We supply toys to large retail chains, which reopen our prices every year. For next season they want a glowing mini stunt quadcopter: a palm-sized indoor flyer with four guard rings that light up, so that beginners can fly it in a dim living room, bump into walls and turn flips. It is a cheap product. Every gram, piece and minute on the line will come up again at the next price talks.

Our moulding shop makes toys. Its tools open and shut in one line, without side-moving cores, and the toys are put together by hand.

The transmitter (2.4 GHz) and the charging lead already exist. The lead charges one lithium cell of 3.7 V nominal through a keyed two-pole connector at 2.0 mm pitch. Children will change the battery themselves, without tools, so it must not go in upside down. The craft will land hard on carpet and wood, and will be picked up with a thumb on its top. A flat wall must not reach the blades.

| Need | Target or limit |
|---|---|
| Yearly volume | 200,000 |
| Size over everything | at most 140 x 140 x 45 mm |
| Flying mass, with battery | at most 54 g |
| Flying time on one charge | 8 minutes |
| Full-throttle lift, battery freshly charged | at least 1.5 times the flying weight |
| Hard landing under one rotor | 20 N upward |
| Knock on the side of a guard ring | 20 N |
| Thumb on the top | 30 N downward |
| Guard rings | lit all the way round |
| Electric toy safety | EN IEC 62115, including a blocked rotor |

# The design

**Lift decides the size**

At 54 g each rotor carries 13.5 g in hover, and flips ask for 81 g in all. Cost points to brushed coreless motors with the propeller straight on the shaft. I take a 7 x 20 mm can: 0.52 ohm, 62,000 rpm free, 0.56 mN m per ampere. For a two-blade propeller of 44.4 mm I estimate 15 g of lift at 26,500 rpm for 0.84 mN m.

On a full cell the balance is 4.2 V = 2.7 A x 0.80 ohm + 3,634 rad/s x 0.00056. The 0.80 ohm is the winding, 0.08 in the branch, and 0.05 of shared supply that carries four currents. That gives 34,700 rpm, and 4 x 15 x (34.7/26.5)² = 103 g.

The brief allows 140 mm, so I try to use it. Rings 4 mm larger in radius would take a propeller 18% larger. For the same lift its torque also rises by 18%, and hover current goes from 1.6 to 1.9 A. I hold each motor under 2.8 A, which is 1.50 mN m. The small propeller lifts 26 g at full throttle, and the large one, held at that limit, only 23 g. A gear would cure that, at the price of four gear pairs with shafts and bearings. I stay direct, and the craft comes out at 123.8 mm square.

Diagonal rotors turn the same way and the two pairs opposite ways, so the torques cancel, and all steering comes from speed differences. The motors' own bushes carry the propellers, so the frame needs no bearings.

**Battery under the board**

Cell and board side by side would be 44 mm wide. The rotors would have to move outward to keep their wash clear, and that means more frame to lift. Stacked, they need only height. The belly is 27.7 mm wide and 47.3 mm long, and its corners just miss the propeller discs. The board, 24 x 43.4 mm, stands on four pillars above the battery.

The cell is a 500 mAh pouch of 9.5 x 20 x 35 mm and 12.3 g. At the current limit the craft draws 4 x 2.8 + 0.16 = 11.4 A, under the 12 A of its protection board. The connector is rated 9 A, and 15 A for 10 s, which covers the short bursts of a flip but not full throttle held for longer. So the controller brings the total down to 9 A within those 10 s.

**Four lit rings from two mouldings**

Separate rings would mean eight halves and their joints to the body. I make one lower and one upper frame instead, each with its share of all four rings. Both are injection moulded in ABS, which is stiff and takes screws and glue, in a milky white that lets light through. At 200,000 a year I expect the handling saved to pay for the two large tools.

Each ring is hollow, 54.8 mm outside and 47 mm in the bore. A flexible strip stands round the back of the bore's wall with nine lamps facing outward, 40 degrees apart. The blades turn at the height of the ring's deck, with their tips 1.3 mm inside the bore as seen from above. In level flight a flat wall stops 5.2 mm from the tips. But the blades reach 2.3 mm above the deck, where a wall or floor that met the craft's top would touch them. So a lip 2.8 mm high stands round each bore and ends 0.5 mm above them. It is open for 60 degrees toward the canopy, whose cheeks need the room. The canopy is higher, so a flat surface that lies on both passes over the blades.

Closing the rings with screws would add sixteen of them. Sixteen moulded hooks do it instead, four to a ring, placed between the lamps. Hooks are undercuts, and I have no side cores. So the lower frame's rim is notched under each barb, where the mould reaches through. The upper frame's recesses are 0.35 mm deep over a ledge that slopes 41 degrees. Its tool ejects in two stages: the plate round the skirt goes first, and the skirt can then spring off the core. Six screws close the body.

**Pods, spokes and heat**

The lower frame carries everything: belly, four motor cups and twelve spokes. Two spokes in each ring are blades 1.15 mm thick. The inboard one is 3.4 mm wide and has a 1.4 mm groove for two 0.6 mm motor leads. A keel and two ribs carry it on to the belly's wall, because a landing on one foot bends it there.

Each can stands on three ledges and is gripped at both ends by three crush ribs set 0.1 mm under its diameter. Between them cup and cap stand off the can, so air can pass from the cap's slots to those in the cup. In hover the winding makes 1.7² x 0.52 = 1.5 W. One screw from below holds each cap. It reaches 2.8 mm into the cap, point included.

Propellers are nylon, which bends in a knock where ABS would crack. They press on with 0.04 mm of interference and are meant to be replaced by hand. Silicone feet snap into sockets under the pods.

**A battery that a child can change**

A pack on loose leads is cheaper, but the leads get pulled and the plug gets forced. My pack slides in from the tail and plugs itself in. Its case is polypropylene, because two fins at its tail bend at every change: they are both latch and grip. The lid is welded on.

A rib on the lid runs in a notch over the bay's mouth. Turned over, the pack is 13.8 mm high in a bay of 12.9 mm. The plug's key is 4.2 mm long and its pins 3.6 mm, so a charging lead with the same plug, if turned over, is stopped before it makes contact.

**Top, wiring and assembly**

The canopy, 1 mm ABS, covers the board and a 31 mm wire aerial, a quarter wave at 2.4 GHz. A button on a springy arm reaches the power switch. Motors plug into 3 A sockets and light strips into 1 A ones, so the line solders neither to the board.

Feet go in first, then motors, caps and strips. The tested board follows and everything is plugged in. The top is built up separately, snapped on and screwed from below. Propellers and battery come last. Changing a motor means taking the top off again, because the tip of each cap's arm is caught in the ring's seam. I accept that at this price.

**Against the brief**

The model that follows still lacks the lighter frames and larger cell asked for here; both hold up its release.

- Size: met, 123.8 x 123.8 x 38.6 mm of the 140 x 140 x 45 mm allowed.
- Mass: missed, 63 g. Motors take 13 g, propellers 1.1, battery 15.8, the two frames 23.2, canopy group and caps 4.8, board 3, the rest 2.4. The frames' walls are mostly 0.9 to 1.25 mm, and thinner ones are the first place to save. The frames must shed 9 g, nearly two fifths of their mass, and whatever a larger cell adds. The landing's thin margin makes that doubtful: would the buyer take a heavier craft?
- Flying time: missed. Hover takes 4 x 1.7 A at about 76% duty and 0.16 A for the lamps, 5.3 A in all, and 0.5 Ah / 5.3 A is 5.7 minutes. At 54 g hover would take 4.1 A, and the cell must then give at least 4.1 x 8/60 = 0.55 Ah before the craft lands itself at 3.5 V; at 63 g it is 5.3 x 8/60 = 0.71 Ah. Such a cell needs a taller pack and belly, for which the brief leaves 6 mm of height.
- Lift: 103/63 = 1.63 by calculation, for up to 10 s at a time; to be tested. At 3.5 V I expect only about 1.3, so flips want a fresh battery.
- Landing, 20 N: to be tested. I estimate yield from 21 N at ABS's long-term strength and about twice that in a short knock, so the margin is thin.
- Ring knock, 20 N, and thumb, 30 N: to be tested, the knock also for the 1.7 mm between a ring's lip and the blade tips.
- Rings lit all round: the lamps are evenly spaced; evenness of the glow is to be tested.
- Flat wall: met, 5.2 mm in level flight. When the craft's top meets a wall or the floor, as in a failed flip, the lips hold it off: they end at 32.8 mm and the blades at 32.3 mm. That a hard fall on the top doesn't close this 0.5 mm is to be tested.
- Battery change: it needs no tools, and the rib blocks it upside down. The pinch, about 6 N by estimate, is to be tested with children.
- Charging lead and radio: one 3.7 V cell, a keyed two-pole connector at 2.0 mm pitch and a 2.4 GHz radio match them; the key's fit and the pairing are to be tested.
- Tools without side cores: met in the lower frame, by the notches under the barbs and windows in the floor under the battery's brackets. For the upper frame it isn't shown yet: the strain in the skirt as it springs over its 0.35 mm ledge must be worked out before the tool is cut.
- EN IEC 62115: to be tested. The controller cuts all motors once a blocked rotor has drawn the limit of 2.8 A for 0.3 s. At low throttle it draws less, and the limit alone would miss it. So the controller also cuts them when a rotor draws 1.5 times what a turning one would at that duty, again for 0.3 s, since a rotor that speeds up draws more too; that no flip sets it off is to be tested. The can's temperature is still unmeasured, and fingers can reach the blades from above and below. The instructions must warn of it, but the hazard stays open: what a blade does to a finger is to be tested, and if it injures, the propellers must be softer or the bores need grilles.
- Volume and price: the processes suit 200,000 a year; not costed. Tools, pieces and minutes on the line must be priced before release.

design.py (build123d, millimetres) builds the pieces and their assembly, and ends with product, the parts list, where each made piece names the folder of its shop programs. Its other words: bodies: what moves as one, the first standing still; joins: how the copies of a body hold; joints: a tree, each at 0 in the pose drawn; after: joints that move first; flexible: thin and springy; stops: copies that meet at the end of a range; followers: pushed along until they touch; cables: drawn only; order: each copy with the way it comes from, and how far; show: about six seconds of the product at work; comes_out: pulls right out; limbs: a latch, tab or flap that bends as part of its piece; yearly: how many are made in a year; spec: the ratings, loads, sizes and flows of such a product; drives: what moves each axis; balances: it walks, flies, swims or balances. Part 1 of 2:

FILE: design.py
"""Glowing mini stunt quadcopter with four lit guard rings. The nose points to -y, the craft's left side to +x."""

import functools
import math

from build123d import *


WALL, THIN_WALL = 1.0, 0.9
DRAFT, PLAY = 1.0, 0.15  # degrees; between moulded faces that slip together
LEAN = math.tan(math.radians(DRAFT))
BLEND, FINE_BLEND = 0.4, 0.2  # rounded edges on the outside
ON_FLOOR = (Align.CENTER, Align.CENTER, Align.MIN)

# Guard rings and deck
SPAN = 123.8
ROTOR = 34.5  # each rotor's axis from the middle, along x and y
RING_R = SPAN / 2 - ROTOR
BORE_R = 23.5
CHANNEL_R, UPPER_CHANNEL_R = 24.5, 24.6  # back of the bore's wall: the lower half, which carries the light strip, and the upper
RING_Z, RIM_Z, SEAM_Z, DECK_Z = 22.2, 23.7, 26.4, 30.0  # underside, outer joint, joint in the bore, top
SHOULDER_R, BILGE_R = 2.8, 3.7  # upper and lower rounding of the outer face
LIP_Z, LIP_ARC = 32.8, 300  # a lip round each bore ends above the blades; it is open toward the canopy, which is higher
SKIRT = 1.25  # the upper frame's outer wall at its widest
WAIST_X, WAIST_R = 17.7, 4.0  # the notch between front and rear ring
WAIST_RIB_X, WAIST_RIB_L, WAIST_RIB_Z = 14.6, 14.0, 25.5  # under the deck, across the waist
RING_GAP = ROTOR - RING_R
OPENING = [(0, -13.5), (10.4, -13.5), (10.6, -9.8), (12.2, -8.6), (12.2, 3.0), (15.0, 10.6), (15.0, 13.0), (12.4, 18.4), (9.6, 23.2), (0, 23.2)]  # in the deck, under the canopy
HOOK_ANGLES, HOOK_ARC, HOOK_TOP = (-60, -20, 20, 60), 10, 26.6  # four hooks on each lower ring snap into recesses in the upper one's skirt
SKIRT_R, LEDGE_Z, LEDGE_RISE, RECESS_DEPTH, HOOK_BARB = RING_R - SKIRT, 25.1, 0.3, 0.35, 0.35  # the ledge slopes 41 degrees, so that the skirt springs off the mould's core once its outside is free
KEEPER_ANGLES = (-100, 100)  # ribs in the upper ring, over the light strip
ROOT_RIB_L, KEEL_R, KEEL_T = 8.0, 16.0, 1.5  # two ribs above the lower frame's plate and a keel under it carry each inboard spoke on through the ring to the belly's wall

# Nose and tail: half outlines (x, y)
NOTCH = (2.8, -33.9)
NOSE_ROOT = [(12.0, -32.2), (12.0, -24.0), (0, -24.0)]
JAW_TIP = [(4.7, -39.6), (5.5, -39.5)]
JAW_ROWS = [(RING_Z, 2.6, 0.1), (23.0, 1.3, 0.08), (24.4, 0.4, 0.05), (26.6, 0, 0), (DECK_Z, 0.05, 0.06)]  # height, set-back of the tips, lean of the sides
NOSE_ROOM = [(0, -32.7), (3.4, -32.7), (4.9, -37.2), (6.2, -37.2), (11.0, -31.6), (11.0, -23.0), (0, -23.0)]
RAIL_END = (9.4, -20.8)
RAIL_Z, RAIL_TOP, RAIL_SLOPE = 31.4, 32.75, 5.0  # the raised rails beside the hood: at the tips, under the canopy
RAIL_ROOM, RAIL_WALL = [(0, -32.3), (5.7, -32.3), (8.1, -21.8), (0, -21.8)], 1.3
TAIL = [(0, 24.0), (12.0, 24.0), (12.0, 29.0), (5.3, 33.0), (4.9, 36.3), (0, 36.3)]
TAIL_ROOM = [(0, 23.0), (11.0, 23.0), (11.0, 28.3), (4.2, 32.3), (3.7, 35.0), (0, 35.0)]
STERN = [(0, 32.6), (4.6, 32.6), (4.6, 36.0), (0, 36.0)]
STERN_Z = 31.3
PLATE_POCKETS = [[(0, -32.4), (7.0, -32.4), (8.8, -24.6), (0, -24.6)], [(0, 24.6), (8.8, 24.6), (7.2, 29.4), (3.4, 32.0), (0, 32.0)]]  # in the lower frame's plate at nose and tail

# Belly
BELLY_W, BELLY_L, BELLY_Z, BELLY_R, BELLY_DRAFT = 27.7, 47.3, 3.8, 2.0, 0.55
CHIN_Y, CHIN_ANGLE = -14.0, 28.0
BAY_Z, BAY_TOP = BELLY_Z + THIN_WALL, 17.6
BAY_W, MOUTH_LEAD = 23.1, 0.6  # between the mouth's jambs and between the guides; the mouth's chamfer
GUIDE_Y, GUIDE_H = (-6.0, -5.0, -1.0), 3.0  # a guide's front end, the top of its ramp and the ramp's foot
LUG_X, LUG_Y, LUG_RAMP, GUSSET_H = 7.8, ((-15.5, -7.5), (12.0, 20.5)), (4.0, 1.2), 2.2  # brackets that carry the board and hold the battery down; the front pair's ramp
BULKHEAD_Y, BULKHEAD_TOP = -19.65, 15.5
KEY_W, KEY_H, KEYWAY_W = 0.8, 1.2, 3.0  # a rib on the pack's lid and a notch over the mouth: turned over, the pack does not go in
CATCH_X, CATCH_Y, CATCH_Z = (3.25, 4.55), (32.55, 35.4), 19.0  # two catches under the tail, for the pack's latches
VENT_X, VENT_W, VENT_Y = (-3.6, 3.6), 5.8, (-12.5, 19.5)

# Pods, each with +x pointing away from the craft's middle
POD_Z, CUP_TOP, CAP_TOP, CAP_ROOF = 2.8, 17.4, 26.6, 1.0
CUP_R, CUP_FOOT_R, CAP_R, CAP_TOP_R = 4.75, 4.6, 4.8, 4.55
SLOT_ANGLES, CAP_SLOT_W, CAP_SLOT_Z, CUP_SLOT_W, CUP_SLOT_Z, SLOT_R = (60, -60), 1.8, 22.2, 1.4, 7.6, 2.8
SPOKE_T, SPOKE_LOW_Z, SPOKE_ROOT_Z, SPOKE_TOP_Z, SPOKE_KNEE = 1.15, 13.4, 17.2, 25.3, 21.4
SPOKE_ROOF, RIDGE_W = 0.6, 0.3  # spokes and arms come to a ridge
ARM_W, ARM_RIDGE_Z, ARM_ROOF, ARM_EAVES = 3.4, (21.8, 27.1), 1.1, 0.95
DUCT_R, DUCT_W, DUCT_Z = 6.2, 1.4, 24.55  # the leads' way up the pod and along the inboard spoke; its floor at the ring
LUG_R, POD_BOSS_D, COLUMN_Z, POD_BOSS_TOP = 6.3, 3.7, 12.7, 19.9
COLUMN_TOP = 15.9  # the cap's boss reaches below the seam to give its screw two diameters of thread
TAB_W, TAB_R, TAB_Z = 1.7, 5.7, (16.3, 20.0)
COLLAR_W, COLLAR_Z = 4.4, 19.8
FOOT_D, FOOT_TOP_D = 3.4, 3.6
FOOT_NECK_D, FOOT_BARB_D, FOOT_SOCKET_H, POD_FLOOR = 2.2, 3.2, 1.1, POD_Z + WALL  # the foot stands in a socket under the pod
GATE_R, GATE_PAD_D = 2.9, 1.7

MOTOR_D, MOTOR_L, SHAFT_D, SHAFT_L, MOTOR_NOSE_D = 7.0, 20.0, 1.0, 5.0, 2.5
MOTOR_Z = CAP_TOP - CAP_ROOF
SEAT_D, SEAT_L, CRUSH_R = MOTOR_D - 0.1, 2.4, 0.45  # three crush ribs grip each end of the can
SLEEVE_R = MOTOR_D / 2 + 0.15  # cup and cap stand off the can, so that the propeller's wash passes from the cap's slots to the cup's

# Propeller
PROP_Z, HUB_TOP, HUB_R, NECK_R, NECK_TOP, DOME_Z = 27.1, 33.7, 2.4, 1.7, 28.4, 31.9
HUB_BORE, RELIEF_R = SHAFT_D - 0.04, 0.22  # three grooves leave three lands that crush on the shaft
SHAFT_END, PINHOLE_D = MOTOR_Z + SHAFT_L, 0.6  # the shaft bottoms in the hub, which sets the gap over the cap
FLUTE_COUNT, FLUTE_R = 12, 0.25  # round the hub's neck
BLADE_Z, BLADE_EDGE, CAMBER = 30.6, 0.4, 0.04
BLADE = [(1.4, 1.7, 28, 1.0), (4, 2.5, 27, 0.9), (7, 3.1, 25, 0.8), (10, 3.4, 23, 0.8), (13, 3.4, 21, 0.7), (16, 3.1, 20, 0.7), (18.5, 2.6, 19, 0.7),
         (20.3, 1.9, 18, 0.6), (21.4, 1.3, 18, 0.6), (22.0, 0.7, 18, 0.6), (22.2, 0.3, 18, 0.5)]  # radius, half width, pitch angle, thickness

# Canopy. Crowned surfaces are rows of y, height on the centre line and radius across; outlines are halves, a list in them a curve
DOME = [(-36, 31.4, 18), (-24, 34.8, 21), (-12, 36.9, 29), (0, 37.5, 29), (12, 37.4, 32), (24, 35.7, 28), (36, 32.9, 24)]
BACK = [(-6, 36.2, 26), (4, 36.6, 26), (14, 36.1, 25), (24, 34.6, 18), (36, 31.4, 13)]
PANEL = [(-26, 35.6, 40), (-18, 36.5, 40), (-10, 37.3, 40), (-2, 37.7, 40)]
HOOD_ROWS = [(-36, 32.3, 31.4, 27.0), (-28, 34.7, 33.9, 30.2), (-20, 36.5, 35.9, 32.9), (-12, 37.9, 37.3, 34.6), (-2, 38.2, 37.9, 35.6)]  # y, heights at HOOD_X
HOOD_X = (0, 4.5, 14.0)
CANOPY_WALL = 1.0
CHEEK, CHEEK_BEVEL_W, CHEEK_BEVEL_H = [(12.1, -24.8), (15.6, -19.3), (18.0, -14.2), (17.8, -9.4), (15.6, -4.8), (13.9, -1.4)], 1.3, 0.5
FRONT = [(0, -21.0), (9.0, -21.0), (10.2, -23.7), CHEEK, (9.5, 1.0), (4.8, 4.0), (4.0, 11.4),
         [(4.1, 11.5), (6.0, 14.4), (6.0, 17.8), (3.7, 21.0)], (4.3, 34.7), (0, 35.4)]
REAR = [(0, -4.0), (13.0, -4.0), (13.0, 3.0), [(17.0, 12.5), (14.1, 18.8), (10.6, 24.6), (6.4, 29.2)], (0, 30.0)]
HOOD = [[(0, -33.7), (1.8, -33.5), (3.3, -33.1), (4.2, -32.2)], (10.9, -15.6), (8.3, -12.8), (4.9, -9.8), (1.8, -6.5), (0, -5.2)]
HOOD_PANEL = [(0, -23.0), (0.9, -23.0), (4.7, -8.0), (4.7, -4.0), (0, -4.0)]
FLARE = [(6.2, -0.6), (11.6, -8.2), (14.2, -6.8), [(14.2, -1.2), (16.4, 3.3), (19.6, 7.4), (23.4, 11.4)], (23.0, 12.0), (8.2, 15.0)]
FLARE_Y = (-10, -2, 5, 10, 16)
FLARE_ROWS = [(4, 37.4, 38.0, 38.2, 37.7, 34.5), (9, 36.1, 37.4, 37.9, 37.3, 33.4), (14, 33.3, 35.7, 36.7, 35.9, 31.5), (19, 30.0, 33.7, 35.1, 33.8, 29.2), (25, 26.8, 30.0, 31.6, 30.4, 26.0)]  # x, heights at FLARE_Y
FRONT_ROOM = [(0, -30.0), (3.6, -30.0), (7.9, -19.9), (10.0, -19.9), [(12.0, -22.0), (14.4, -18.4), (16.4, -13.9), (16.2, -9.8), (14.3, -5.5), (13.0, -2.2)], (9.0, 0.1), (3.8, 3.4), (3.0, 11.7),
              [(3.1, 11.9), (5.0, 14.6), (5.0, 17.6), (2.9, 20.6)], (3.1, 31.3), (0, 31.3)]
HOOD_ROOM, HOOD_RISE = [(0, -29.0), (3.4, -29.0), (8.4, -16.4), (7.0, -15.0), (0, -18.5)], 0.45
FLARE_ROOM = [(7.4, -0.3), (11.9, -6.6), (13.0, -6.1), [(13.0, -1.0), (15.3, 3.9), (17.7, 7.1), (20.6, 10.6)], (9.2, 13.5)]
BUTTON_Y, BUTTON_R, BUTTON_T, SLIT_W, NECK_W, NECK_Y = 16.1, 3.8, 1.3, 0.55, 4.0, 21.5  # a seam crosses the neck
DISH_R, DISH_DEPTH = 3.0, 0.4
STEM_D, STEM_Y = 2.0, 15.0
SPRING_Z, SPRING_T, EYE_R = 32.0, 1.2, 2.8  # the button's springy arm, whose eye sits on the canopy's rear boss
CREST = [[(0, -4.7), (2.1, -6.1), (5.2, -9.4), (8.7, -12.4), (12.1, -15.3)], (12.5, -15.0), (11.2, -12.3), (12.2, -12.7), (10.6, -9.9), (11.7, -10.4), [(10.0, -7.6), (8.5, -5.2), (6.7, -4.0)], (4.6, -2.7),
         [(6.7, -3.0), (4.0, -0.1), (1.5, 2.8)], (0.9, 7.0), (0.4, 11.3), (0, 11.4)]
CREST_T, GLUE_LINE = 1.0, 0.03
CREST_PEGS, PEG_D = [(0, -1.2), (7.2, -8.0), (-7.2, -8.0)], 1.3
CANOPY_PEGS, CANOPY_PEG_D = [(13.0, -12.0), (-13.0, -12.0)], 1.5

# Tapping screws 1.4
SCREW_D, HEAD_D, HEAD_H = 1.4, 2.7, 1.15
PILOT_D, CLEAR_D, BOSS_D, RECESS_D = 1.1, 1.6, 3.0, 3.1
SCREW_L, POD_SCREW_L = 4.0, 6.0
FRAME_SCREWS = [(18.5, 7.6), (-18.5, 7.6), (18.5, -7.6), (-18.5, -7.6), (0, -29.0), (0, 30.5)]
FRAME_SEAT_Z, FRAME_BOSS_Z = 23.4, 24.3
CANOPY_SCREWS = [(0, -16.5), (0, 26.5)]
HINGE_Y = CANOPY_SCREWS[1][1] - EYE_R - 0.1

# Flight board
BOARD_W, BOARD_Y, BOARD_T, BOARD_R, BOARD_Z = 24.0, (-22.4, 21.0), 0.8, 1.5, 21.0
BOARD_TOP = BOARD_Z + BOARD_T
BOARD_HOLES = [(x, y) for y in (-13.4, 18.4) for x in (9.6, -9.6)]
SOCKET_X, LIGHT_SOCKET_Y = 8.9, (-2.7, 7.7)
SOCKET_PITCH, SOCKET_L, SOCKET_W, SOCKET_H, PLUG_H = 1.25, 4.25, 3.2, 4.2, 5.2  # for the lights: PicoBlade 1.25 mm wafer, two poles
SOCKET_PIN_D, SOCKET_HOLE_D, SOCKET_PIN_L, SOCKET_OFFSET = 0.32, 0.5, 2.3, 0.45
MOTOR_SOCKET_X, MOTOR_SOCKET_Y = 9.4, (-8.2, 13.2)
TRAY_PITCH, TRAY_W, TRAY_Y, TRAY_H, TRAY_WALL, MOTOR_PLUG_H = 1.2, 4.2, (-2.5, 2.0), 1.4, 0.4, 1.55  # for the motors: Pico-EZmate 1.2 mm, two poles, pressed in from above
MOTOR_LEAD_Z = 1.0  # where the leads leave that plug, over the board
SWITCH_W, SWITCH_H, SWITCH_BODY_H, SWITCH_BUTTON_D, SWITCH_TRAVEL = 6.0, 9.5, 3.5, 3.5, 0.25  # tactile switch 6 x 6 x 9.5
SWITCH_SPAN, SWITCH_LEGS, BUTTON_PLAY = 9.0, 4.5, 0.3
AERIAL_PAD, AERIAL_HOLE_D = (-5.8, 9.6), 0.6
BAROMETER, FOAM_W, FOAM_T, FOAM_CORNER = (4.2, 7.8), 5.0, 3.0, 1.0
FOAM_POST_D, FOAM_POST_Z = 4.8, BOARD_TOP + FOAM_T  # the foam hangs by its adhesive on a post of the upper frame; its dry face lies on the board, and the barometer presses 1 mm into it

# Light strips
STRIP_W, STRIP_T, STRIP_ARC, LAMP_COUNT, LAMP_PITCH, LAMP_SIZE = 2.5, 0.2, 344, 9, 40, (0.55, 1.6, 0.8)

# Battery pack
CELL_T, CELL_W, CELL_L, CELL_Y = 9.5, 20.0, 35.0, -14.2  # pouch 952035 without its protection board, and its front end
PROTECTION_W, PROTECTION_L, PROTECTION_T, CELL_TAB_T = 18.0, 4.0, 3.0, 0.2
PACK_WALL, PACK_W, PACK_R, PACK_DRAFT = 0.75, 22.8, 1.5, 0.6
PACK_Y, PACK_Z, PACK_TOP = (BULKHEAD_Y + 0.1, CELL_Y + CELL_L + 0.6 + PACK_WALL), BAY_Z + 0.05, BAY_TOP - 0.25
PACK_RIM = PACK_TOP - PACK_WALL
CELL_Z = (PACK_Z + PACK_TOP - CELL_T) / 2  # midway between floor and lid, with 0.8 of foam on each side to swell into
PAD_W, PAD_L, PAD_T, PAD_X, PAD_Y = 4.0, 28.0, 1.0, 6.0, CELL_Y + CELL_L / 2 + 0.5
SHEAR_T, SHEAR_H, SHEAR_BITE = 0.6, 0.7, 0.2  # the lid's welding tongue, and how far it is moulded proud of the case's inside
FIN_X, FIN_T, FIN_Z, FIN_END = CATCH_X[0] - PLAY, 1.2, 7.5, 36.5  # two springy fins are the pack's latches and its grip: outer face, thickness, lower edge, end
FIN_Y, FIN_ROOT_T, FIN_PAD_W = PACK_Y[1] + 0.6, 1.7, 9.0  # they taper from a pad on the case's tail wall
GRIP_RIB_Y, GRIP_RIB_R, GRIP_FLANGE = (33.2, 34.5), 0.45, 1.2
TOOTH_Y, TOOTH_TOP = (26.5, 29.0, 34.0), RING_Z - 0.5  # a fin's tooth: front of its foot, front of its top, back
BARB_H, BARB_L, BARB_LAND, BARB_SPARE, BARB_Y = 0.85, 2.8, 0.7, 0.4, CATCH_Y[0] - PLAY
POWER_W, POWER_H, POWER_PITCH, POWER_PIN_D, POWER_PIN_L = 5.8, 4.0, 2.0, 1.0, 3.6  # two-pole battery connector, 2.0 mm pitch
POWER_Z = PACK_RIM - 0.05 - POWER_H / 2
BLADE_W, BLADE_T, BLADE_L = 1.8, 0.7, 4.2  # the plug's key, longer than its pins: turned over, no contact is made
POWER_NECK_W, POWER_LIP, POWER_BODY_L, POWER_LEG_D = 4.6, 0.65, 3.5, 0.8  # the socket: its neck lies in a notch of the case's wall
POWER_FLANGE_W, POWER_FLANGE_L, POWER_NOSE_L = 8.0, 1.8, 0.4  # the plug: its flange stands between the bulkhead and the belly's front wall
PLUG_Y, POWER_TAIL, SUPPLY_HOLE_D = PACK_Y[0] - POWER_LIP - 0.1, 0.7, 1.3  # the plug's face, and its solder tails behind that
SUPPLY_PADS = [(side * POWER_PITCH / 2, PLUG_Y - POWER_TAIL) for side in (1, -1)]

# Wires
THIN_WIRE, MOTOR_WIRE, BEND = 0.5, 0.6, 3.1  # diameters of AWG 32 and of AWG 28 in thin FEP; bend radius in diameters
AERIAL_L, AERIAL_Z = 31.0, 32.5  # a quarter wave at 2.4 GHz

# Rotors: name, side (x), end (y), hand (+1 anticlockwise from above), the blades' angle at rest
ROTORS = [("front left", 1, -1, -1, 13), ("front right", -1, -1, 1, -12), ("rear left", 1, 1, 1, -4), ("rear right", -1, 1, -1, 15)]
PODS = [Location((side * ROTOR, end * ROTOR, 0), math.degrees(math.atan2(end, side))) for _, side, end, _, _ in ROTORS]
MOTOR_SOCKETS = [Location((side * MOTOR_SOCKET_X, MOTOR_SOCKET_Y[end > 0], BOARD_TOP), 90 + end * 90) for _, side, end, _, _ in ROTORS]
LIGHT_SOCKETS = [Location((side * SOCKET_X, LIGHT_SOCKET_Y[end > 0], BOARD_TOP), -side * 90) for _, side, end, _, _ in ROTORS]


def plan(outline, z=0.0, inset=0.0):
    """A face at height z from an anticlockwise outline, moved in by inset. One that starts and ends on x = 0 is mirrored."""
    runs = [item if isinstance(item, list) else [item] for item in outline]
    if runs[0][0][0] == 0 and runs[-1][-1][0] == 0:
        runs += [[(-x, y) for x, y in reversed(run)] for run in reversed(runs)]
    corners = []
    for point in (p for run in runs for p in run):
        if point not in corners:
            corners.append(point)
    moved = {}
    for before, here, after in zip(corners[-1:] + corners[:-1], corners, corners[1:] + corners[:1]):
        a, b = (Vector(here) - Vector(before)).normalized(), (Vector(after) - Vector(here)).normalized()
        moved[here] = Vector(*here, z) + Vector(-a.Y - b.Y, a.X + b.X) * (inset / (1 + a.dot(b)))
    edges = []
    for run, following in zip(runs, runs[1:] + runs[:1]):
        if len(run) > 1:
            edges.append(Edge.make_spline([moved[p] for p in run], parameters=list(range(len(run)))))
        if run[-1] != following[0]:
            edges.append(Edge.make_line(moved[run[-1]], moved[following[0]]))
    return Face(Wire(edges))


def prism(outline, z0, z1, inset=0.0, lean=LEAN):
    """An outline drawn up from z0 to z1 with draft."""
    with BuildPart() as block:
        loft([plan(outline, z0, inset), plan(outline, z1, inset + lean * abs(z1 - z0))], ruled=True)
    return block.part


def beam(rows):
    """A bar along x through rows of x, underside, top, width below, width above and, for a gabled one, the height of its roof."""
    with BuildPart() as bar:
        for x, low, high, below, above, *roof in rows:
            top = [(above / 2, high - roof[0]), (RIDGE_W / 2, high), (-RIDGE_W / 2, high), (-above / 2, high - roof[0])] if roof else [(above / 2, high), (-above / 2, high)]
            with BuildSketch(Plane.YZ.offset(x)):
                Polygon((-below / 2, low), (below / 2, low), *top, align=None)
        loft(ruled=True)
    return bar.part


def spoke_top(r):
    return SPOKE_ROOT_Z + (min(r, SPOKE_KNEE) - CUP_R) * (SPOKE_TOP_Z - SPOKE_ROOT_Z) / (SPOKE_KNEE - CUP_R)


def spoke_bottom(r):
    return SPOKE_LOW_Z + (r - CUP_R) * (RING_Z + 0.1 - SPOKE_LOW_Z) / (BORE_R - CUP_R)


def arm_width(z):
    """The inboard spoke and the duct under it taper to the pod's foot."""
    return ARM_W + (z - CUP_TOP) * LEAN * 1.2


# ---------------------------------------------------------------- the frame's skin


def frame_outline(inset=0.0):
    """Four rings, the waist between each pair, and a notch at nose and tail that their blocks fill."""
    reach = ROTOR - WAIST_X - WAIST_R
    sweep_r = (reach**2 + RING_GAP**2 - WAIST_R**2) / (2 * (RING_GAP - WAIST_R))
    blend = math.degrees(math.atan2(sweep_r - RING_GAP, -reach))
    with BuildSketch() as outline:
        with BuildLine():
            CenterArc((WAIST_X + WAIST_R, 0), WAIST_R + inset, blend, 360 - 2 * blend)
            for end in (1, -1):
                CenterArc((ROTOR, end * (RING_GAP - sweep_r)), sweep_r + inset, end * 90, end * (blend - 90))
                CenterArc((ROTOR, end * ROTOR), RING_R - inset, -end * 90, end * 270)
            mirror(about=Plane.YZ)
            for end in (1, -1):
                CenterArc((0, end * ROTOR), RING_GAP + inset, 0, -end * 180)
        make_face()
    return outline.sketch


def jaw_outline(back=0.0):
    return [(0, NOTCH[1]), NOTCH, *[(x - k * 0.35 * back, y + back) for k, (x, y) in zip((1, -2), JAW_TIP)], *NOSE_ROOT]


def below_rails(drop=0.0):
    """The sloping top of the rails beside the hood."""
    return Plane((0, JAW_TIP[0][1], RAIL_Z - drop), x_dir=(1, 0, 0)).rotated((RAIL_SLOPE, 0, 0))


def rails(play=0.0):
    with BuildPart() as wedge:
        add(prism([(0, NOTCH[1]), NOTCH, *JAW_TIP, RAIL_END, (0, RAIL_END[1])], DECK_Z - 0.5, RAIL_TOP + play / 5, 0.12 - play, 2 * LEAN))
        split(bisect_by=below_rails(-play / 5), keep=Keep.BOTTOM)
    return wedge.part


def stern(play=0.0):
    return prism(STERN, DECK_Z - 0.5, STERN_Z + play / 5, -play, 6 * LEAN)


@functools.cache
def frame_skin():
    with BuildPart() as skin:
        with BuildSketch(Plane.XY.offset(RING_Z)):
            add(frame_outline())
        extrude(amount=DECK_Z - RING_Z)
        fillet(skin.faces().sort_by(Axis.Z)[-1].edges(), SHOULDER_R)
        fillet(skin.faces().sort_by(Axis.Z)[0].edges(), BILGE_R)
        loft([plan(jaw_outline(back), z, lean) for z, back, lean in JAW_ROWS], ruled=True)
        loft([plan(TAIL, z, lean + back / 2) for z, back, lean in JAW_ROWS], ruled=True)
    return skin.part


def frame_room(grow=0.0):
    """The hollow of the upper frame; the walls of the bores stand in it."""
    roof = DECK_Z - WALL + grow
    with BuildPart() as room:
        with BuildSketch(Plane.XY.offset(RIM_Z - 0.5)):
            add(frame_outline(SKIRT - grow))
        extrude(amount=roof - RIM_Z + 0.5)
        draft(room.faces().filter_by(GeomType.CYLINDER), Plane.XY.offset(RIM_Z), DRAFT)
        fillet(room.faces().sort_by(Axis.Z)[-1].edges(), SKIRT + grow)
        for outline in (NOSE_ROOM, TAIL_ROOM):
            add(prism(outline, RIM_Z - 0.5, roof, -grow))
        with BuildPart():
            add(prism(RAIL_ROOM, roof - 0.5, RAIL_TOP - RAIL_WALL + grow, -grow))
            split(bisect_by=below_rails(RAIL_WALL - grow), keep=Keep.BOTTOM)
    return room.part


def turned(*profile):
    with BuildPart() as body:
        with BuildSketch(Plane.XZ):
            Polygon(*profile, align=None)
        revolve(axis=Axis.Z)
    return body.part


def sector(arc, *profile):
    """A profile turned through an arc that lies evenly about +x."""
    with BuildPart() as body:
        with BuildSketch(Plane.XZ.rotated((0, 0, -arc / 2))):
            Polygon(*profile, align=None)
        revolve(axis=Axis.Z, revolution_arc=arc)
    return body.part


def round_rings(angles):
    return [pod * Rot(0, 0, angle) for pod in PODS for angle in angles]


def hook_recess(grow=0.0):
    """In the skirt's inside, over the ledge that a hook catches.."""
    back, clear = SKIRT_R + RECESS_DEPTH + grow, SKIRT_R - 0.3
    return sector(HOOK_ARC + 2 + 4 * grow, (clear, LEDGE_Z - grow), (SKIRT_R, LEDGE_Z - grow), (back, LEDGE_Z + LEDGE_RISE - grow), (back, LEDGE_Z + 0.8 + grow), (clear, HOOK_TOP + 0.4 + grow))


def bore():
    """A ring's bore: narrowest at the seam, which a small groove marks."""
    return turned((0, RING_Z - 1), (BORE_R + 0.3, RING_Z - 1), (BORE_R + 0.3, RING_Z), (BORE_R + 0.07, RING_Z + 0.25), (BORE_R, SEAM_Z - 0.1), (BORE_R + 0.1, SEAM_Z), (BORE_R, SEAM_Z + 0.1),
                  (BORE_R + 0.07, DECK_Z - 0.3), (BORE_R + 0.35, DECK_Z), (BORE_R + 0.35, DECK_Z + 1), (0, DECK_Z + 1))


def bore_lip():
    """On the deck, over the bore's wall. It keeps a flat wall or floor off the blades from above."""
    inner, outer = BORE_R + 0.45, BORE_R + 0.45 + THIN_WALL
    return sector(LIP_ARC, (inner, DECK_Z - 0.2), (outer, DECK_Z - 0.2), (outer - 0.05, LIP_Z - 0.2), (outer - 0.25, LIP_Z), (inner + 0.25, LIP_Z), (inner + 0.05, LIP_Z - 0.2))


def make_upper_frame():
    with BuildPart() as frame:
        add(frame_skin())
        split(bisect_by=Plane.XY.offset(RIM_Z), keep=Keep.TOP)
        add([rails(), stern()])
        add(frame_room(), mode=Mode.SUBTRACT)
        with Locations(*[pod * Pos(0, 0, SEAM_Z) for pod in PODS]):
            Cylinder(UPPER_CHANNEL_R, DECK_Z - SEAM_Z - WALL / 2, align=ON_FLOOR)
        with Locations(*PODS):
            add(bore(), mode=Mode.SUBTRACT)
        with Locations(*round_rings(HOOK_ANGLES)):
            add(hook_recess(), mode=Mode.SUBTRACT)
        with Locations(*PODS):
            add(bore_lip())
        with Locations(*round_rings(KEEPER_ANGLES)):
            add(beam([(r, SEAM_Z, DECK_Z - WALL + 0.1, THIN_WALL, THIN_WALL + 0.05) for r in (CHANNEL_R - 0.2, SKIRT_R + 0.1)]))
        with BuildSketch(Plane.XY.offset(DECK_Z - WALL + 0.1)):
            with GridLocations(2 * WAIST_RIB_X, 0, 2, 1):
                Rectangle(WALL, WAIST_RIB_L)
        extrude(amount=WAIST_RIB_Z - DECK_Z + WALL - 0.1, taper=DRAFT / 2)
        for x, y in FRAME_SCREWS:
            top = DECK_Z - WALL / 2 if y > NOSE_ROOT[1][1] else RAIL_Z + WALL / 2
            with Locations((x, y, FRAME_BOSS_Z)):
                Cone(BOSS_D / 2, BOSS_D / 2 + LEAN * (top - FRAME_BOSS_Z), top - FRAME_BOSS_Z, align=ON_FLOOR)
                Cylinder(PILOT_D / 2, top - FRAME_BOSS_Z - WALL / 2, align=ON_FLOOR, mode=Mode.SUBTRACT)
        with Locations((*BAROMETER, FOAM_POST_Z)):  # holds the barometer's foam
            height = DECK_Z - WALL - FOAM_POST_Z
            Cone(FOAM_POST_D / 2, FOAM_POST_D / 2 + LEAN * height / 2, height, align=ON_FLOOR)
            Cone(FOAM_POST_D / 2 - THIN_WALL, FOAM_POST_D / 2 - THIN_WALL - LEAN * height / 2, height, align=ON_FLOOR, mode=Mode.SUBTRACT)
        with BuildSketch(Plane.XY.offset(DECK_Z)):
            add(plan(OPENING))
            with Locations(BAROMETER):  # the tongue of the deck that carries that post
                Circle(FOAM_POST_D / 2 + 0.3, mode=Mode.SUBTRACT)
                Rectangle(BOARD_W / 2, FOAM_POST_D + 0.6, align=(Align.MIN, Align.CENTER), mode=Mode.SUBTRACT)
            with Locations(*CANOPY_SCREWS):
                Circle(CLEAR_D / 2)
            with Locations(*CANOPY_PEGS):
                Circle(CANOPY_PEG_D / 2 + PLAY)
        extrude(amount=-WALL, mode=Mode.SUBTRACT)
    return frame.part


# ---------------------------------------------------------------- lower frame


def chin(rise=0.0):
    """The slope under the belly's front, or a plane that far inside it."""
    return Plane((0, CHIN_Y, BELLY_Z), x_dir=(1, 0, 0)).rotated((-CHIN_ANGLE, 0, 0)).offset(rise)


def belly(inset=0.0, top=RING_Z + 0.4):
    with BuildPart() as box:
        with BuildSketch(Plane.XY.offset(top)):
            spread = 2 * math.tan(math.radians(BELLY_DRAFT)) * (top - RING_Z) - 2 * inset
            RectangleRounded(BELLY_W + spread, BELLY_L + spread, BELLY_R + spread / 2)
        extrude(amount=BELLY_Z + inset - top, taper=BELLY_DRAFT)
        split(bisect_by=chin(inset), keep=Keep.TOP)
    return box.part


def lug_posts(rise):
    """All that lies under the four brackets and that far above their undersides, down through the floor. The front pair's ramp leads the pack's nose in.."""
    (_, ramp_end), (rear, _) = LUG_Y
    top, outer = BAY_TOP + rise, BELLY_W / 2 - THIN_WALL / 2
    ramp = min(LUG_RAMP[1], LUG_RAMP[1] + 0.7 - rise)
    with BuildPart() as posts:
        with BuildSketch(Plane.XY.offset(BOARD_Z)):
            for y0, y1 in LUG_Y:
                with Locations((0, y0)), GridLocations(LUG_X + outer, 0, 2, 1):
                    Rectangle(outer - LUG_X, y1 - y0, align=(Align.CENTER, Align.MIN))
        extrude(amount=BELLY_Z - 1 - BOARD_Z, taper=-DRAFT)
        with BuildPart(mode=Mode.INTERSECT):
            with BuildSketch(Plane.YZ):
                Polygon((-BELLY_L, 0), (BELLY_L, 0), (BELLY_L, top), (rear - 1, top), (ramp_end + 0.3, top + ramp), (ramp_end - LUG_RAMP[0], top), (-BELLY_L, top), align=None)
            extrude(amount=BELLY_W, both=True)
    return posts.part


def lug_windows():
    """The room under the brackets: through a window in the floor the mould reaches the underside of each.."""
    inside = BELLY_W - 2 * THIN_WALL - 0.4
    with BuildPart() as windows:
        add(lug_posts(0))
        add(beam([(y, BELLY_Z - 1, BOARD_Z, inside, inside - 0.35) for y in (-BELLY_L, BELLY_L)]), rotation=(0, 0, 90), mode=Mode.INTERSECT)
    return windows.part


def mouth():
    """The battery's way in through the tail wall, chamfered at its jambs and lintel, with the keyway.."""
    outside = BELLY_L / 2
    rows = [(outside - THIN_WALL - 0.3, 0), (outside - MOUTH_LEAD - 0.15, 0), (outside + 0.2, MOUTH_LEAD + 0.35)]
    with BuildPart() as way:
        add(beam([(y, BELLY_Z - 1, BAY_TOP + lead, BAY_W + 0.3 + 2 * lead, BAY_W + 2 * lead) for y, lead in rows]), rotation=(0, 0, 90))
        add(beam([(y, BAY_TOP - 1, BAY_TOP + KEY_H + lead, KEYWAY_W + 0.1 + 2 * lead, KEYWAY_W + 2 * lead) for y, lead in rows]), rotation=(0, 0, 90))
    return way.part


def ring_hook():
    """Its back leaves a slot with a lead-in for the light strip."""
    face, tip = SKIRT_R - 0.1, SKIRT_R + HOOK_BARB
    back, on_ledge = face - THIN_WALL, [(r, LEDGE_Z + (r - SKIRT_R) * LEDGE_RISE / RECESS_DEPTH) for r in (face - 0.3, tip)]
    with BuildPart() as hook:
        add(sector(HOOK_ARC + 3, (back, RIM_Z - 0.2), (face, RIM_Z - 0.2), (face, LEDGE_Z + 0.3), (face - 0.15, HOOK_TOP), (back + 0.3, HOOK_TOP), (back + 0.03, HOOK_TOP - 0.7)))
        add(sector(HOOK_ARC, *on_ledge, (tip, LEDGE_Z + LEDGE_RISE + 0.25), (face - 0.3, HOOK_TOP - 0.05)))
    return hook.part


def hook_notch():
    """In the rim under a barb: it lets the mould reach the barb's underside.."""
    face, out = SKIRT_R - 0.1, RING_R + 0.5
    return sector(HOOK_ARC + 2, (face, RING_Z - 0.5), (out, RING_Z - 0.5), (out, LEDGE_Z), (face, LEDGE_Z))


def screw_lug(grow=0.0):
    """The section of a pod's screw column and of the cap's boss on it."""
    with BuildSketch() as lug:
        with Locations((LUG_R, 0)):
            Circle(POD_BOSS_D / 2 + grow)
            Rectangle(LUG_R - CUP_R + 0.6, POD_BOSS_D - 1.2 + 2 * grow, align=(Align.MAX, Align.CENTER))
    return lug.sketch


def pod_body():
    """Cup, screw column, lead duct and three spokes."""
    radii = (CUP_R - 0.6, SPOKE_KNEE, BORE_R + 0.5)
    with BuildPart() as pod:
        add(turned((0, POD_Z), (CUP_FOOT_R - 0.5, POD_Z), (CUP_FOOT_R, POD_Z + 0.6), (CUP_R, COLUMN_TOP + 0.4), (CUP_R, CUP_TOP), (0, CUP_TOP)))
        mouth_z, socket_r = POD_Z - FOOT_SOCKET_H, FOOT_TOP_D / 2
        add(turned((socket_r + 0.3, mouth_z), (socket_r + 0.75, mouth_z), (socket_r + 1.3, POD_Z), (socket_r, POD_Z), (socket_r + 0.02, mouth_z + 0.3)))  # the foot's socket
        with Locations((GATE_R, 0, mouth_z)):  # a pad on it for the mould's gate
            Cone(GATE_PAD_D / 2, GATE_PAD_D / 2 + 0.1, FOOT_SOCKET_H, align=ON_FLOOR)
        with BuildSketch(Plane.XY.offset(COLUMN_TOP)):
            add(screw_lug())
        extrude(amount=COLUMN_Z - COLUMN_TOP, taper=DRAFT)
        with PolarLocations(0, 2, SLOT_ANGLES[1], SLOT_ANGLES[0] - SLOT_ANGLES[1], endpoint=True):
            add(beam([(r, spoke_bottom(r), spoke_top(r), SPOKE_T - 0.2, SPOKE_T, SPOKE_ROOF) for r in radii]))
        duct = [(CUP_R - 1.5, POD_Z + 0.1), (DUCT_R - 0.05, POD_Z + 0.1), (DUCT_R + 0.15, spoke_bottom(DUCT_R + 0.15)), *[(r, spoke_bottom(r)) for r in radii[1:]]]
        add(beam([(r, low, spoke_top(r), arm_width(low), arm_width(spoke_top(r))) for r, low in duct]), rotation=(0, 0, 180))
    return pod.part


def root_ribs():
    """Behind the ring, on both sides of the leads, and under the spoke.."""
    keel_z, belly_r = spoke_bottom(KEEL_R), (ROTOR - BELLY_W / 2 + THIN_WALL) * math.sqrt(2)
    with BuildPart() as ribs:
        with BuildSketch(Plane.XY.offset(RIM_Z - 0.2)):
            with Locations((-CHANNEL_R + 0.4, 0)), GridLocations(0, ARM_W + 0.3, 1, 2):
                Rectangle(ROOT_RIB_L, WALL + 0.1, align=(Align.MAX, Align.CENTER))
        extrude(amount=SEAM_Z - RIM_Z + 0.2, taper=DRAFT)
        rows = (KEEL_R - 0.5, keel_z, keel_z + 1), (BORE_R, keel_z + 1, RING_Z + 1), (belly_r, RING_Z - 1, RING_Z + 1)
        add(beam([(*row, KEEL_T - 0.1, KEEL_T) for row in rows]), rotation=(0, 0, 180))
    return ribs.part


def crush_ribs(root, end):
    """Three ribs round the motor's can, with a lead-in beyond their end.."""
    way = math.copysign(1, end - root)
    with BuildPart() as ribs:
        with BuildSketch(Plane.XY.offset(root)):
            with PolarLocations(SEAT_D / 2 + CRUSH_R, 3):
                Circle(CRUSH_R)
        extrude(amount=end - root + 1.5 * way)
        add(turned((0, end - 0.4 * way), (SEAT_D / 2 - 0.1, end - 0.4 * way), (SEAT_D / 2 + 0.5, end + 2 * way), (0, end + 2 * way)), mode=Mode.SUBTRACT)
    return ribs.part


def pod_room():
    """The motor's seat on three ledges and between three ribs, and the leads' way to the body.."""
    floor, ledge = POD_FLOOR, MOTOR_Z - MOTOR_L
    with BuildPart() as room:
        add(turned((0, floor), (SLEEVE_R, floor), (SLEEVE_R + 0.13, CUP_TOP - 0.3), (SLEEVE_R + 0.25, CUP_TOP), (SLEEVE_R + 0.25, CUP_TOP + 1), (0, CUP_TOP + 1)))
        add(crush_ribs(floor, ledge + SEAT_L), mode=Mode.SUBTRACT)
        with Locations((0, 0, floor)), PolarLocations(MOTOR_D / 2 - 0.3, 3):
            add(prism([(0.7, -0.55), (0.7, 0.55), (-0.7, 0.55), (-0.7, -0.55)], 0, ledge - floor, lean=2 * LEAN), mode=Mode.SUBTRACT)
        with BuildSketch(Plane.XY.offset(floor)):
            with Locations((-CUP_R / 2, 0)):
                Rectangle(DUCT_R - WALL - CUP_R / 2, DUCT_W - 0.12, align=(Align.MAX, Align.CENTER))
        extrude(amount=CUP_TOP + 1 - floor, taper=-DRAFT / 2)
        with BuildPart():  # a groove with rounded corners, shallowest where the spoke meets the ring
            for r, low in ((CUP_R - 0.6, SPOKE_LOW_Z + 0.9), (BORE_R, DUCT_Z), (CHANNEL_R + 0.3, DUCT_Z)):
                half = DUCT_W / 2 + (SEAM_Z + 1 - low) * LEAN
                with BuildSketch(Plane.YZ.offset(-r)) as groove:
                    Polygon((-DUCT_W / 2, low), (DUCT_W / 2, low), (half, SEAM_Z + 1), (-half, SEAM_Z + 1), align=None)
                    fillet(groove.vertices().group_by(Axis.Y)[0], MOTOR_WIRE / 2)
            loft(ruled=True)
    return room.part


def slots(angles, width, z0, z1, end_r=0.0):
    """Cooling slots that open from z0 toward z1; those that open upward may have a round end."""
    with BuildPart() as cutters:
        with BuildSketch(Plane.XY.offset(z0)):
            with Locations(*[Rot(0, 0, angle) * Pos(SLOT_R + 2, 0) for angle in angles]):
                RectangleRounded(4, width - 0.3, max(0.4, end_r + 0.1))
        extrude(amount=z1 - z0, taper=-2 * DRAFT)
        if end_r:
            fillet(cutters.edges().group_by(Axis.Z)[0], end_r)
    return cutters.part


def make_lower_frame():
    with BuildPart() as frame:
        add(frame_skin())
        split(bisect_by=Plane.XY.offset(RIM_Z), keep=Keep.BOTTOM)
        with Locations(*[pod * Pos(0, 0, RIM_Z) for pod in PODS]):
            Cylinder(CHANNEL_R, SEAM_Z - RIM_Z, align=ON_FLOOR)
        with Locations(*PODS):
            add(bore(), mode=Mode.SUBTRACT)
        for outline in PLATE_POCKETS:
            add(prism(outline, RING_Z + WALL, RIM_Z + 0.1, lean=-2 * LEAN), mode=Mode.SUBTRACT)
        with Locations(*round_rings(HOOK_ANGLES)):
            add(hook_notch(), mode=Mode.SUBTRACT)
            add(ring_hook())

        # Pods
        with Locations(*PODS):
            add([pod_body(), root_ribs()])
            add(pod_room(), mode=Mode.SUBTRACT)
            add(slots(SLOT_ANGLES, CUP_SLOT_W, CUP_SLOT_Z, POD_Z - FOOT_SOCKET_H - 0.5), mode=Mode.SUBTRACT)
            with Locations((-CHANNEL_R + 0.4, 0, SPOKE_TOP_Z)):
                Box(2, ARM_W - 0.8, 2, align=ON_FLOOR, mode=Mode.SUBTRACT)  # takes the tip of the cap's arm
            with Locations((LUG_R, 0, COLUMN_Z)):
                Cylinder(CLEAR_D / 2, COLUMN_TOP - COLUMN_Z, align=ON_FLOOR, mode=Mode.SUBTRACT)
            with Locations(Location((0, 0, POD_Z), (180, 0, 0))):
                CounterSinkHole(FOOT_NECK_D / 2, FOOT_NECK_D / 2 + 0.25, WALL)

        # Belly and battery bay
        add(belly())
        add(belly(THIN_WALL, SEAM_Z + 0.1), mode=Mode.SUBTRACT)
        with BuildPart():
            add(lug_posts(THIN_WALL))
            with BuildSketch(Plane.XY.offset(BAY_Z + GUIDE_H)):
                inner, outer = BAY_W / 2, BELLY_W / 2 - THIN_WALL / 2
                Polygon((inner, GUIDE_Y[0]), (outer + 0.2, GUIDE_Y[0]), (outer + 0.2, GUIDE_Y[2]), (outer - 0.3, GUIDE_Y[2]), (inner, GUIDE_Y[1]), align=None)
                mirror(about=Plane.YZ)
            extrude(amount=-GUIDE_H - 0.3, taper=-DRAFT / 2)
            with BuildSketch(Plane.XY.offset(BULKHEAD_TOP)):
                with Locations((0, BULKHEAD_Y)):
                    Rectangle(BELLY_W, THIN_WALL, align=(Align.CENTER, Align.MAX))
            extrude(amount=BELLY_Z - BULKHEAD_TOP, taper=-DRAFT / 2)
            chamfer(edges().filter_by(Axis.X).filter_by_position(Axis.Z, BULKHEAD_TOP - 0.01, BULKHEAD_TOP + 0.01).sort_by(Axis.Y)[0], 0.4)
            add(belly(THIN_WALL / 2), mode=Mode.INTERSECT)
        add([lug_windows(), mouth()], mode=Mode.SUBTRACT)
        add(beam([(y, POWER_Z - POWER_H / 2 - 0.3, BULKHEAD_TOP + 1, POWER_W + 0.6, POWER_W + 0.8) for y in (BULKHEAD_Y - THIN_WALL - 0.3, BULKHEAD_Y + 0.5)]), rotation=(0, 0, 90), mode=Mode.SUBTRACT)
        with BuildSketch(Plane.XY.offset(BELLY_Z)):
            with Locations(*[(x, sum(VENT_Y) / 2) for x in VENT_X]):
                SlotOverall(VENT_Y[1] - VENT_Y[0], VENT_W, rotation=90)
        extrude(amount=THIN_WALL, mode=Mode.SUBTRACT)
        with BuildSketch(Plane.XY.offset(RIM_Z - 0.3)):  # the catches, each with a lead-in at its back
            (x0, x1), (y0, y1) = CATCH_X, CATCH_Y
            Polygon((x0, y0), (x1, y0), (x1, y1), (x0 + 0.4, y1), (x0, y1 - 0.8), align=None)
            mirror(about=Plane.YZ)
        extrude(amount=CATCH_Z - RIM_Z + 0.3, taper=DRAFT / 2)
        with Locations(*[(x, y, BAY_TOP + THIN_WALL) for x, y in BOARD_HOLES]):
            Cone(BOSS_D / 2 + 0.07, BOSS_D / 2, BOARD_Z - BAY_TOP - THIN_WALL, align=ON_FLOOR)
        with BuildSketch(Plane.XY.offset(BAY_TOP + THIN_WALL)):  # gussets tie the pillars to the wall
            reach = (BELLY_W - THIN_WALL) / 2 - BOARD_HOLES[0][0]
            with Locations(*[(x + math.copysign(reach / 2, x), y) for x, y in BOARD_HOLES]):
                Rectangle(reach, THIN_WALL)
        extrude(amount=GUSSET_H)
        with Locations(*[(x, y, BOARD_Z) for x, y in BOARD_HOLES]):
            Hole(PILOT_D / 2, BOARD_Z - BAY_TOP)

        # Sunk seats for the frame screws
        with Locations(*[(x, y, RING_Z + WALL / 2) for x, y in FRAME_SCREWS]):
            Cylinder(RECESS_D / 2 + WALL, FRAME_BOSS_Z - RING_Z - WALL / 2, align=ON_FLOOR)
        with Locations(*[Location((x, y, RING_Z), (180, 0, 0)) for x, y in FRAME_SCREWS]):
            CounterBoreHole(CLEAR_D / 2, RECESS_D / 2, FRAME_SEAT_Z - RING_Z, FRAME_BOSS_Z - RING_Z)
    return frame.part


# ---------------------------------------------------------------- motor cap, foot, propeller


def arm_ridge(r):
    return ARM_RIDGE_Z[0] + (r - CUP_R) * (ARM_RIDGE_Z[1] - ARM_RIDGE_Z[0]) / (BORE_R - CUP_R)


def cap_room():
    """Round the motor's can, and under the arm over the leads.."""
    with BuildPart() as room:
        add(turned((0, CUP_TOP - 2), (SLEEVE_R + 0.25, CUP_TOP - 2), (SLEEVE_R + 0.25, CUP_TOP), (SLEEVE_R + 0.13, CUP_TOP + 0.3), (SLEEVE_R - 0.02, MOTOR_Z), (0, MOTOR_Z)))
        add(beam([(r, CUP_TOP - 2, arm_ridge(r) - ARM_ROOF - 0.15, DUCT_W + 0.05, DUCT_W - 0.15) for r in (MOTOR_D / 2 - 0.5, SPOKE_KNEE - 3)]), rotation=(0, 0, 180))
    return room.part


def make_motor_cap():
    with BuildPart() as cap:
        with Locations((0, 0, CUP_TOP)):
            Cone(CAP_R, CAP_TOP_R, CAP_TOP - CUP_TOP, align=ON_FLOOR)
        fillet(cap.edges().group_by(Axis.Z)[-1], 0.9)

        # Screw boss and side tabs reach down beside the cup
        with BuildPart():
            with BuildSketch(Plane.XY.offset(COLUMN_TOP)):
                add(screw_lug())
            extrude(amount=CUP_TOP + 0.3 - COLUMN_TOP)
            extrude(faces().sort_by(Axis.Z)[-1], amount=POD_BOSS_TOP - CUP_TOP - 0.3, taper=DRAFT)
            fillet(edges().group_by(Axis.Z)[-1], BLEND)
            with BuildSketch(Plane.YZ) as tab:
                Polygon((CUP_R - 0.5, TAB_Z[0]), (TAB_R, TAB_Z[0]), (TAB_R, TAB_Z[1] - 1.2), (CUP_R + 0.3, TAB_Z[1]), (CUP_R - 0.5, TAB_Z[1]), align=None)
                fillet(tab.vertices().group_by(Axis.X)[-1].sort_by(Axis.Y)[-1], 2.0)
                mirror(about=Plane.YZ)
            extrude(amount=TAB_W / 2, both=True)
            Cylinder(CUP_R + 0.1, CUP_TOP, align=ON_FLOOR, mode=Mode.SUBTRACT)

        # The gabled arm covers the inboard spoke; its tip is caught in the ring's seam
        with BuildPart():
            add(beam([(r, spoke_top(r), arm_ridge(r), ARM_W, ARM_W - 0.14, min(ARM_ROOF, arm_ridge(r) - spoke_top(r) - ARM_EAVES)) for r in (CUP_R - 1, SPOKE_KNEE - 3, SPOKE_KNEE, BORE_R - 0.2)]), rotation=(0, 0, 180))
            add(beam([(r, SPOKE_TOP_Z, SEAM_Z - 0.03, ARM_W - 1, ARM_W - 1) for r in (BORE_R - 0.6, CHANNEL_R)]), rotation=(0, 0, 180))
            add(beam([(r, spoke_top(r), COLLAR_Z, COLLAR_W, COLLAR_W - 0.3) for r in (CUP_R - 1, DUCT_R)]), rotation=(0, 0, 180))
            split(bisect_by=Plane.XY.offset(CUP_TOP), keep=Keep.TOP)
        add(cap_room(), mode=Mode.SUBTRACT)
        add(crush_ribs(MOTOR_Z, MOTOR_Z - SEAT_L))
        add(slots((*SLOT_ANGLES, 180), CAP_SLOT_W, CAP_SLOT_Z, CAP_TOP + 0.5, CAP_SLOT_W / 3), mode=Mode.SUBTRACT)
        with Locations((0, 0, CAP_TOP)):
            Hole(MOTOR_NOSE_D / 2 + 0.15, CAP_ROOF)
        with Locations((LUG_R, 0, COLUMN_TOP)):
            Cylinder(PILOT_D / 2, COLUMN_Z + POD_SCREW_L + 0.5 - COLUMN_TOP, align=ON_FLOOR, mode=Mode.SUBTRACT)
    return cap.part

def make_foot():
    with BuildPart() as foot:
        with BuildSketch(Plane.XZ):
            Polygon((0, 0), (FOOT_D / 2, 0), (FOOT_TOP_D / 2, POD_Z - FOOT_SOCKET_H), (FOOT_TOP_D / 2, POD_Z), (FOOT_NECK_D / 2, POD_Z), (FOOT_NECK_D / 2, POD_FLOOR), (FOOT_BARB_D / 2, POD_FLOOR),
                    (FOOT_BARB_D / 2, POD_FLOOR + 0.4), (FOOT_NECK_D / 2 - 0.3, POD_FLOOR + 1.1), (0, POD_FLOOR + 1.1), align=None)  # neck and barb
        revolve(axis=Axis.Z)
        fillet(foot.edges().filter_by(GeomType.CIRCLE).sort_by(Axis.Z)[0], 0.8)
    return foot.part


def blade_line(half, pitch, lift, hand):
    """Trailing edge, middle and leading edge across a blade."""
    rise = half * math.tan(math.radians(pitch))
    return (-hand * half, BLADE_Z - rise), (0, BLADE_Z + 2 * CAMBER * half + lift), (hand * half, BLADE_Z + rise)


def propeller(hand):
    with BuildPart(mode=Mode.PRIVATE) as blade:
        for r, half, pitch, thick in BLADE:
            with BuildSketch(Plane.YZ.offset(r)):
                with BuildLine():
                    back, face = (Spline(*[(y, z + way * BLADE_EDGE / 2) for y, z in blade_line(half, pitch, way * (thick - BLADE_EDGE) / 2, hand)]) for way in (1, -1))
                    Line(back @ 0, face @ 0)
                    Line(back @ 1, face @ 1)
                make_face()
        loft()
    with BuildPart() as prop:
        with BuildSketch(Plane.XZ):
            with BuildLine():
                Polyline((PINHOLE_D / 2 + 0.05, HUB_TOP), (PINHOLE_D / 2, SHAFT_END), (HUB_BORE / 2, SHAFT_END), (HUB_BORE / 2, PROP_Z + 0.3), (HUB_BORE / 2 + 0.25, PROP_Z),
                         (NECK_R, PROP_Z), (NECK_R + 0.05, NECK_TOP), (HUB_R - 0.3, NECK_TOP), (HUB_R, NECK_TOP + 0.5), (HUB_R, DOME_Z))
                TangentArc((HUB_R, DOME_Z), (PINHOLE_D / 2 + 0.05, HUB_TOP), tangent=(-LEAN, 1))
            make_face()
        revolve(axis=Axis.Z)
        with Locations((0, 0, PROP_Z)), PolarLocations(NECK_R + 0.1, FLUTE_COUNT, 180 / FLUTE_COUNT):
            Cylinder(FLUTE_R, NECK_TOP - PROP_Z, align=ON_FLOOR, mode=Mode.SUBTRACT)
        with Locations((0, 0, PROP_Z)), PolarLocations(HUB_BORE / 2 - 0.05, 3, 30):
            Cylinder(RELIEF_R, SHAFT_END - PROP_Z, align=ON_FLOOR, mode=Mode.SUBTRACT)
        with PolarLocations(0, 2):
            add(blade.part)
    return prop.part


def make_clockwise_propeller():
    return propeller(-1)


def make_anticlockwise_propeller():
    return propeller(1)


# ---------------------------------------------------------------- canopy and crest


def under(rows, lift=0.0, half=26.0):
    """All that lies under a crowned surface."""
    with BuildPart() as mound:
        for y, crown, radius in rows:
            drop = half**2 / (2 * radius)
            with BuildSketch(Plane.XZ.offset(-y)):
                with BuildLine():
                    Bezier((-half, crown + lift - drop), (0, crown + lift + drop), (half, crown + lift - drop))
                    Polyline((half, crown + lift - drop), (half, 0), (-half, 0), (-half, crown + lift - drop))
                make_face()
        loft()
    return mound.part


def raised(outline, top, inset=0.0, z0=DECK_Z, lean=2 * LEAN, blend=0.0):
    """An outline drawn up until it meets a top surface, where its edge may be rounded."""
    with BuildPart() as block:
        add(prism(outline, z0, DECK_Z + 10, inset, lean))
        add(top, mode=Mode.INTERSECT)
        if blend:
            fillet(max(block.faces(), key=lambda face: face.normal_at().Z).edges(), blend)
    return block.part


def under_flare(lift=0.0):
    with BuildPart() as mound:
        for x, *heights in FLARE_ROWS:
            with BuildSketch(Plane.YZ.offset(x)):
                with BuildLine():
                    top = Spline(*[(y, z + lift) for y, z in zip(FLARE_Y, heights)])
                    Polyline(top @ 1, (FLARE_Y[-1], 0), (FLARE_Y[0], 0), top @ 0)
                make_face()
        loft()
    return mound.part


def under_hood():
    with BuildPart() as mound:
        for y, *heights in HOOD_ROWS:
            ridge = list(zip(HOOD_X, heights))
            with BuildSketch(Plane.XZ.offset(-y)):
                Polygon((HOOD_X[-1], 0), *reversed(ridge), *[(-x, z) for x, z in ridge[1:]], (-HOOD_X[-1], 0), align=None)
        loft()
    return mound.part


@functools.cache
def dome_height(x, y):
    return under(DOME).find_intersection_points(Axis((x, y, 50), (0, 0, -1)))[0][0].Z


def cheek_bevel():
    """What the bevel takes off the left cheek's curved edge, from its tip to the flare."""
    edge = Spline(*CHEEK)
    with BuildPart() as strip:
        for share in (n / 7 for n in range(8)):
            along = edge % share
            at, out = edge @ share - along * (share == 0), along.cross(Vector(0, 0, 1))
            inside = at - out * CHEEK_BEVEL_W
            high, low = dome_height(inside.X, inside.Y), max(dome_height(at.X, at.Y) - CHEEK_BEVEL_H, DECK_Z + 0.4)
            fall = (high - low) / CHEEK_BEVEL_W
            with BuildSketch(Plane(at, x_dir=out, z_dir=-along)):
                Polygon((-CHEEK_BEVEL_W - 0.5, high + fall / 2), (0.3, low - 0.3 * fall), (0.3, high + 1), (-CHEEK_BEVEL_W - 0.5, high + 1), align=None)
        loft()
    return strip.part


def canopy_room(grow=0.0):
    """The canopy's hollow.."""
    lift, z0 = grow - CANOPY_WALL, DECK_Z - 3
    flare = raised(FLARE_ROOM, under_flare(lift - 0.15), -0.1 - grow, z0)
    with BuildPart() as room:
        add(raised(FRONT_ROOM, under([(y, crown, radius - CANOPY_WALL) for y, crown, radius in DOME], lift), -0.1 - grow, z0))
        add(raised(REAR, under(BACK, lift - 0.1), WALL - grow, z0))
        add(raised(HOOD_ROOM, under(DOME, lift + HOOD_RISE), -grow, z0))
        add([flare, flare.mirror(Plane.YZ)])
    return room.part


def make_canopy():
    flare, bevel = raised(FLARE, under_flare(), blend=FINE_BLEND), cheek_bevel()
    with BuildPart(mode=Mode.PRIVATE) as hood:
        add(raised(HOOD, under_hood()))
        with BuildPart(mode=Mode.SUBTRACT):  # the sunk panel
            add(prism(HOOD_PANEL, DECK_Z + 4, DECK_Z + 10, lean=-2 * LEAN))
            add(under(PANEL), mode=Mode.SUBTRACT)
    with BuildPart(mode=Mode.PRIVATE) as fittings:  # screw bosses, locating pegs and a rib for the button's eye to stop on
        with Locations(*[(x, y, DECK_Z) for x, y in CANOPY_SCREWS]):
            Cone(BOSS_D / 2, BOSS_D / 2 + 8 * LEAN, 8, align=ON_FLOOR)
        with Locations(*[(x, y, DECK_Z - WALL - 0.3) for x, y in CANOPY_PEGS]):
            add(turned((0, 0), (CANOPY_PEG_D / 2 - 0.3, 0), (CANOPY_PEG_D / 2, 0.3), (CANOPY_PEG_D / 2, 1.5), (CANOPY_PEG_D / 2 + 0.1, 7), (0, 7)))
        with Locations((*CANOPY_SCREWS[1], SPRING_Z + SPRING_T)):
            Box(2 * EYE_R + 1.6, WALL, 3, align=ON_FLOOR)
        add(under(DOME, -CANOPY_WALL + 0.2), mode=Mode.INTERSECT)
    with BuildPart() as canopy:
        add(raised(FRONT, under(DOME), blend=BLEND))
        add([bevel, bevel.mirror(Plane.YZ)], mode=Mode.SUBTRACT)
        add(raised(REAR, under(BACK), blend=BLEND))
        add([flare, flare.mirror(Plane.YZ)])
        add(hood.part)
        add(canopy_room(), mode=Mode.SUBTRACT)
        add([rails(0.1), stern(0.1)], mode=Mode.SUBTRACT)
        add(fittings.part)
        with BuildSketch(Plane.XY.offset(DECK_Z + 4.5)):
            add(keyhole(SLIT_W, 0.15))
        extrude(amount=4, mode=Mode.SUBTRACT)
        for x, y in CANOPY_SCREWS:  # the bosses are cored up to the wall
            with Locations((x, y, DECK_Z)):
                Cylinder(PILOT_D / 2, dome_height(x, y) - CANOPY_WALL - DECK_Z, align=ON_FLOOR, mode=Mode.SUBTRACT)
        with Locations(*[(x, y, DECK_Z + 3) for x, y in CREST_PEGS]):
            Cylinder(PEG_D / 2 + 0.06, 6, align=ON_FLOOR, mode=Mode.SUBTRACT)
    return canopy.part


def keyhole(gap=0.0, end_gap=0.0):
    with BuildSketch() as outline:
        with Locations((0, BUTTON_Y)):
            Circle(BUTTON_R + gap)
            Rectangle(NECK_W + 2 * gap, NECK_Y - BUTTON_Y + end_gap, align=(Align.CENTER, Align.MIN))
    return outline.sketch
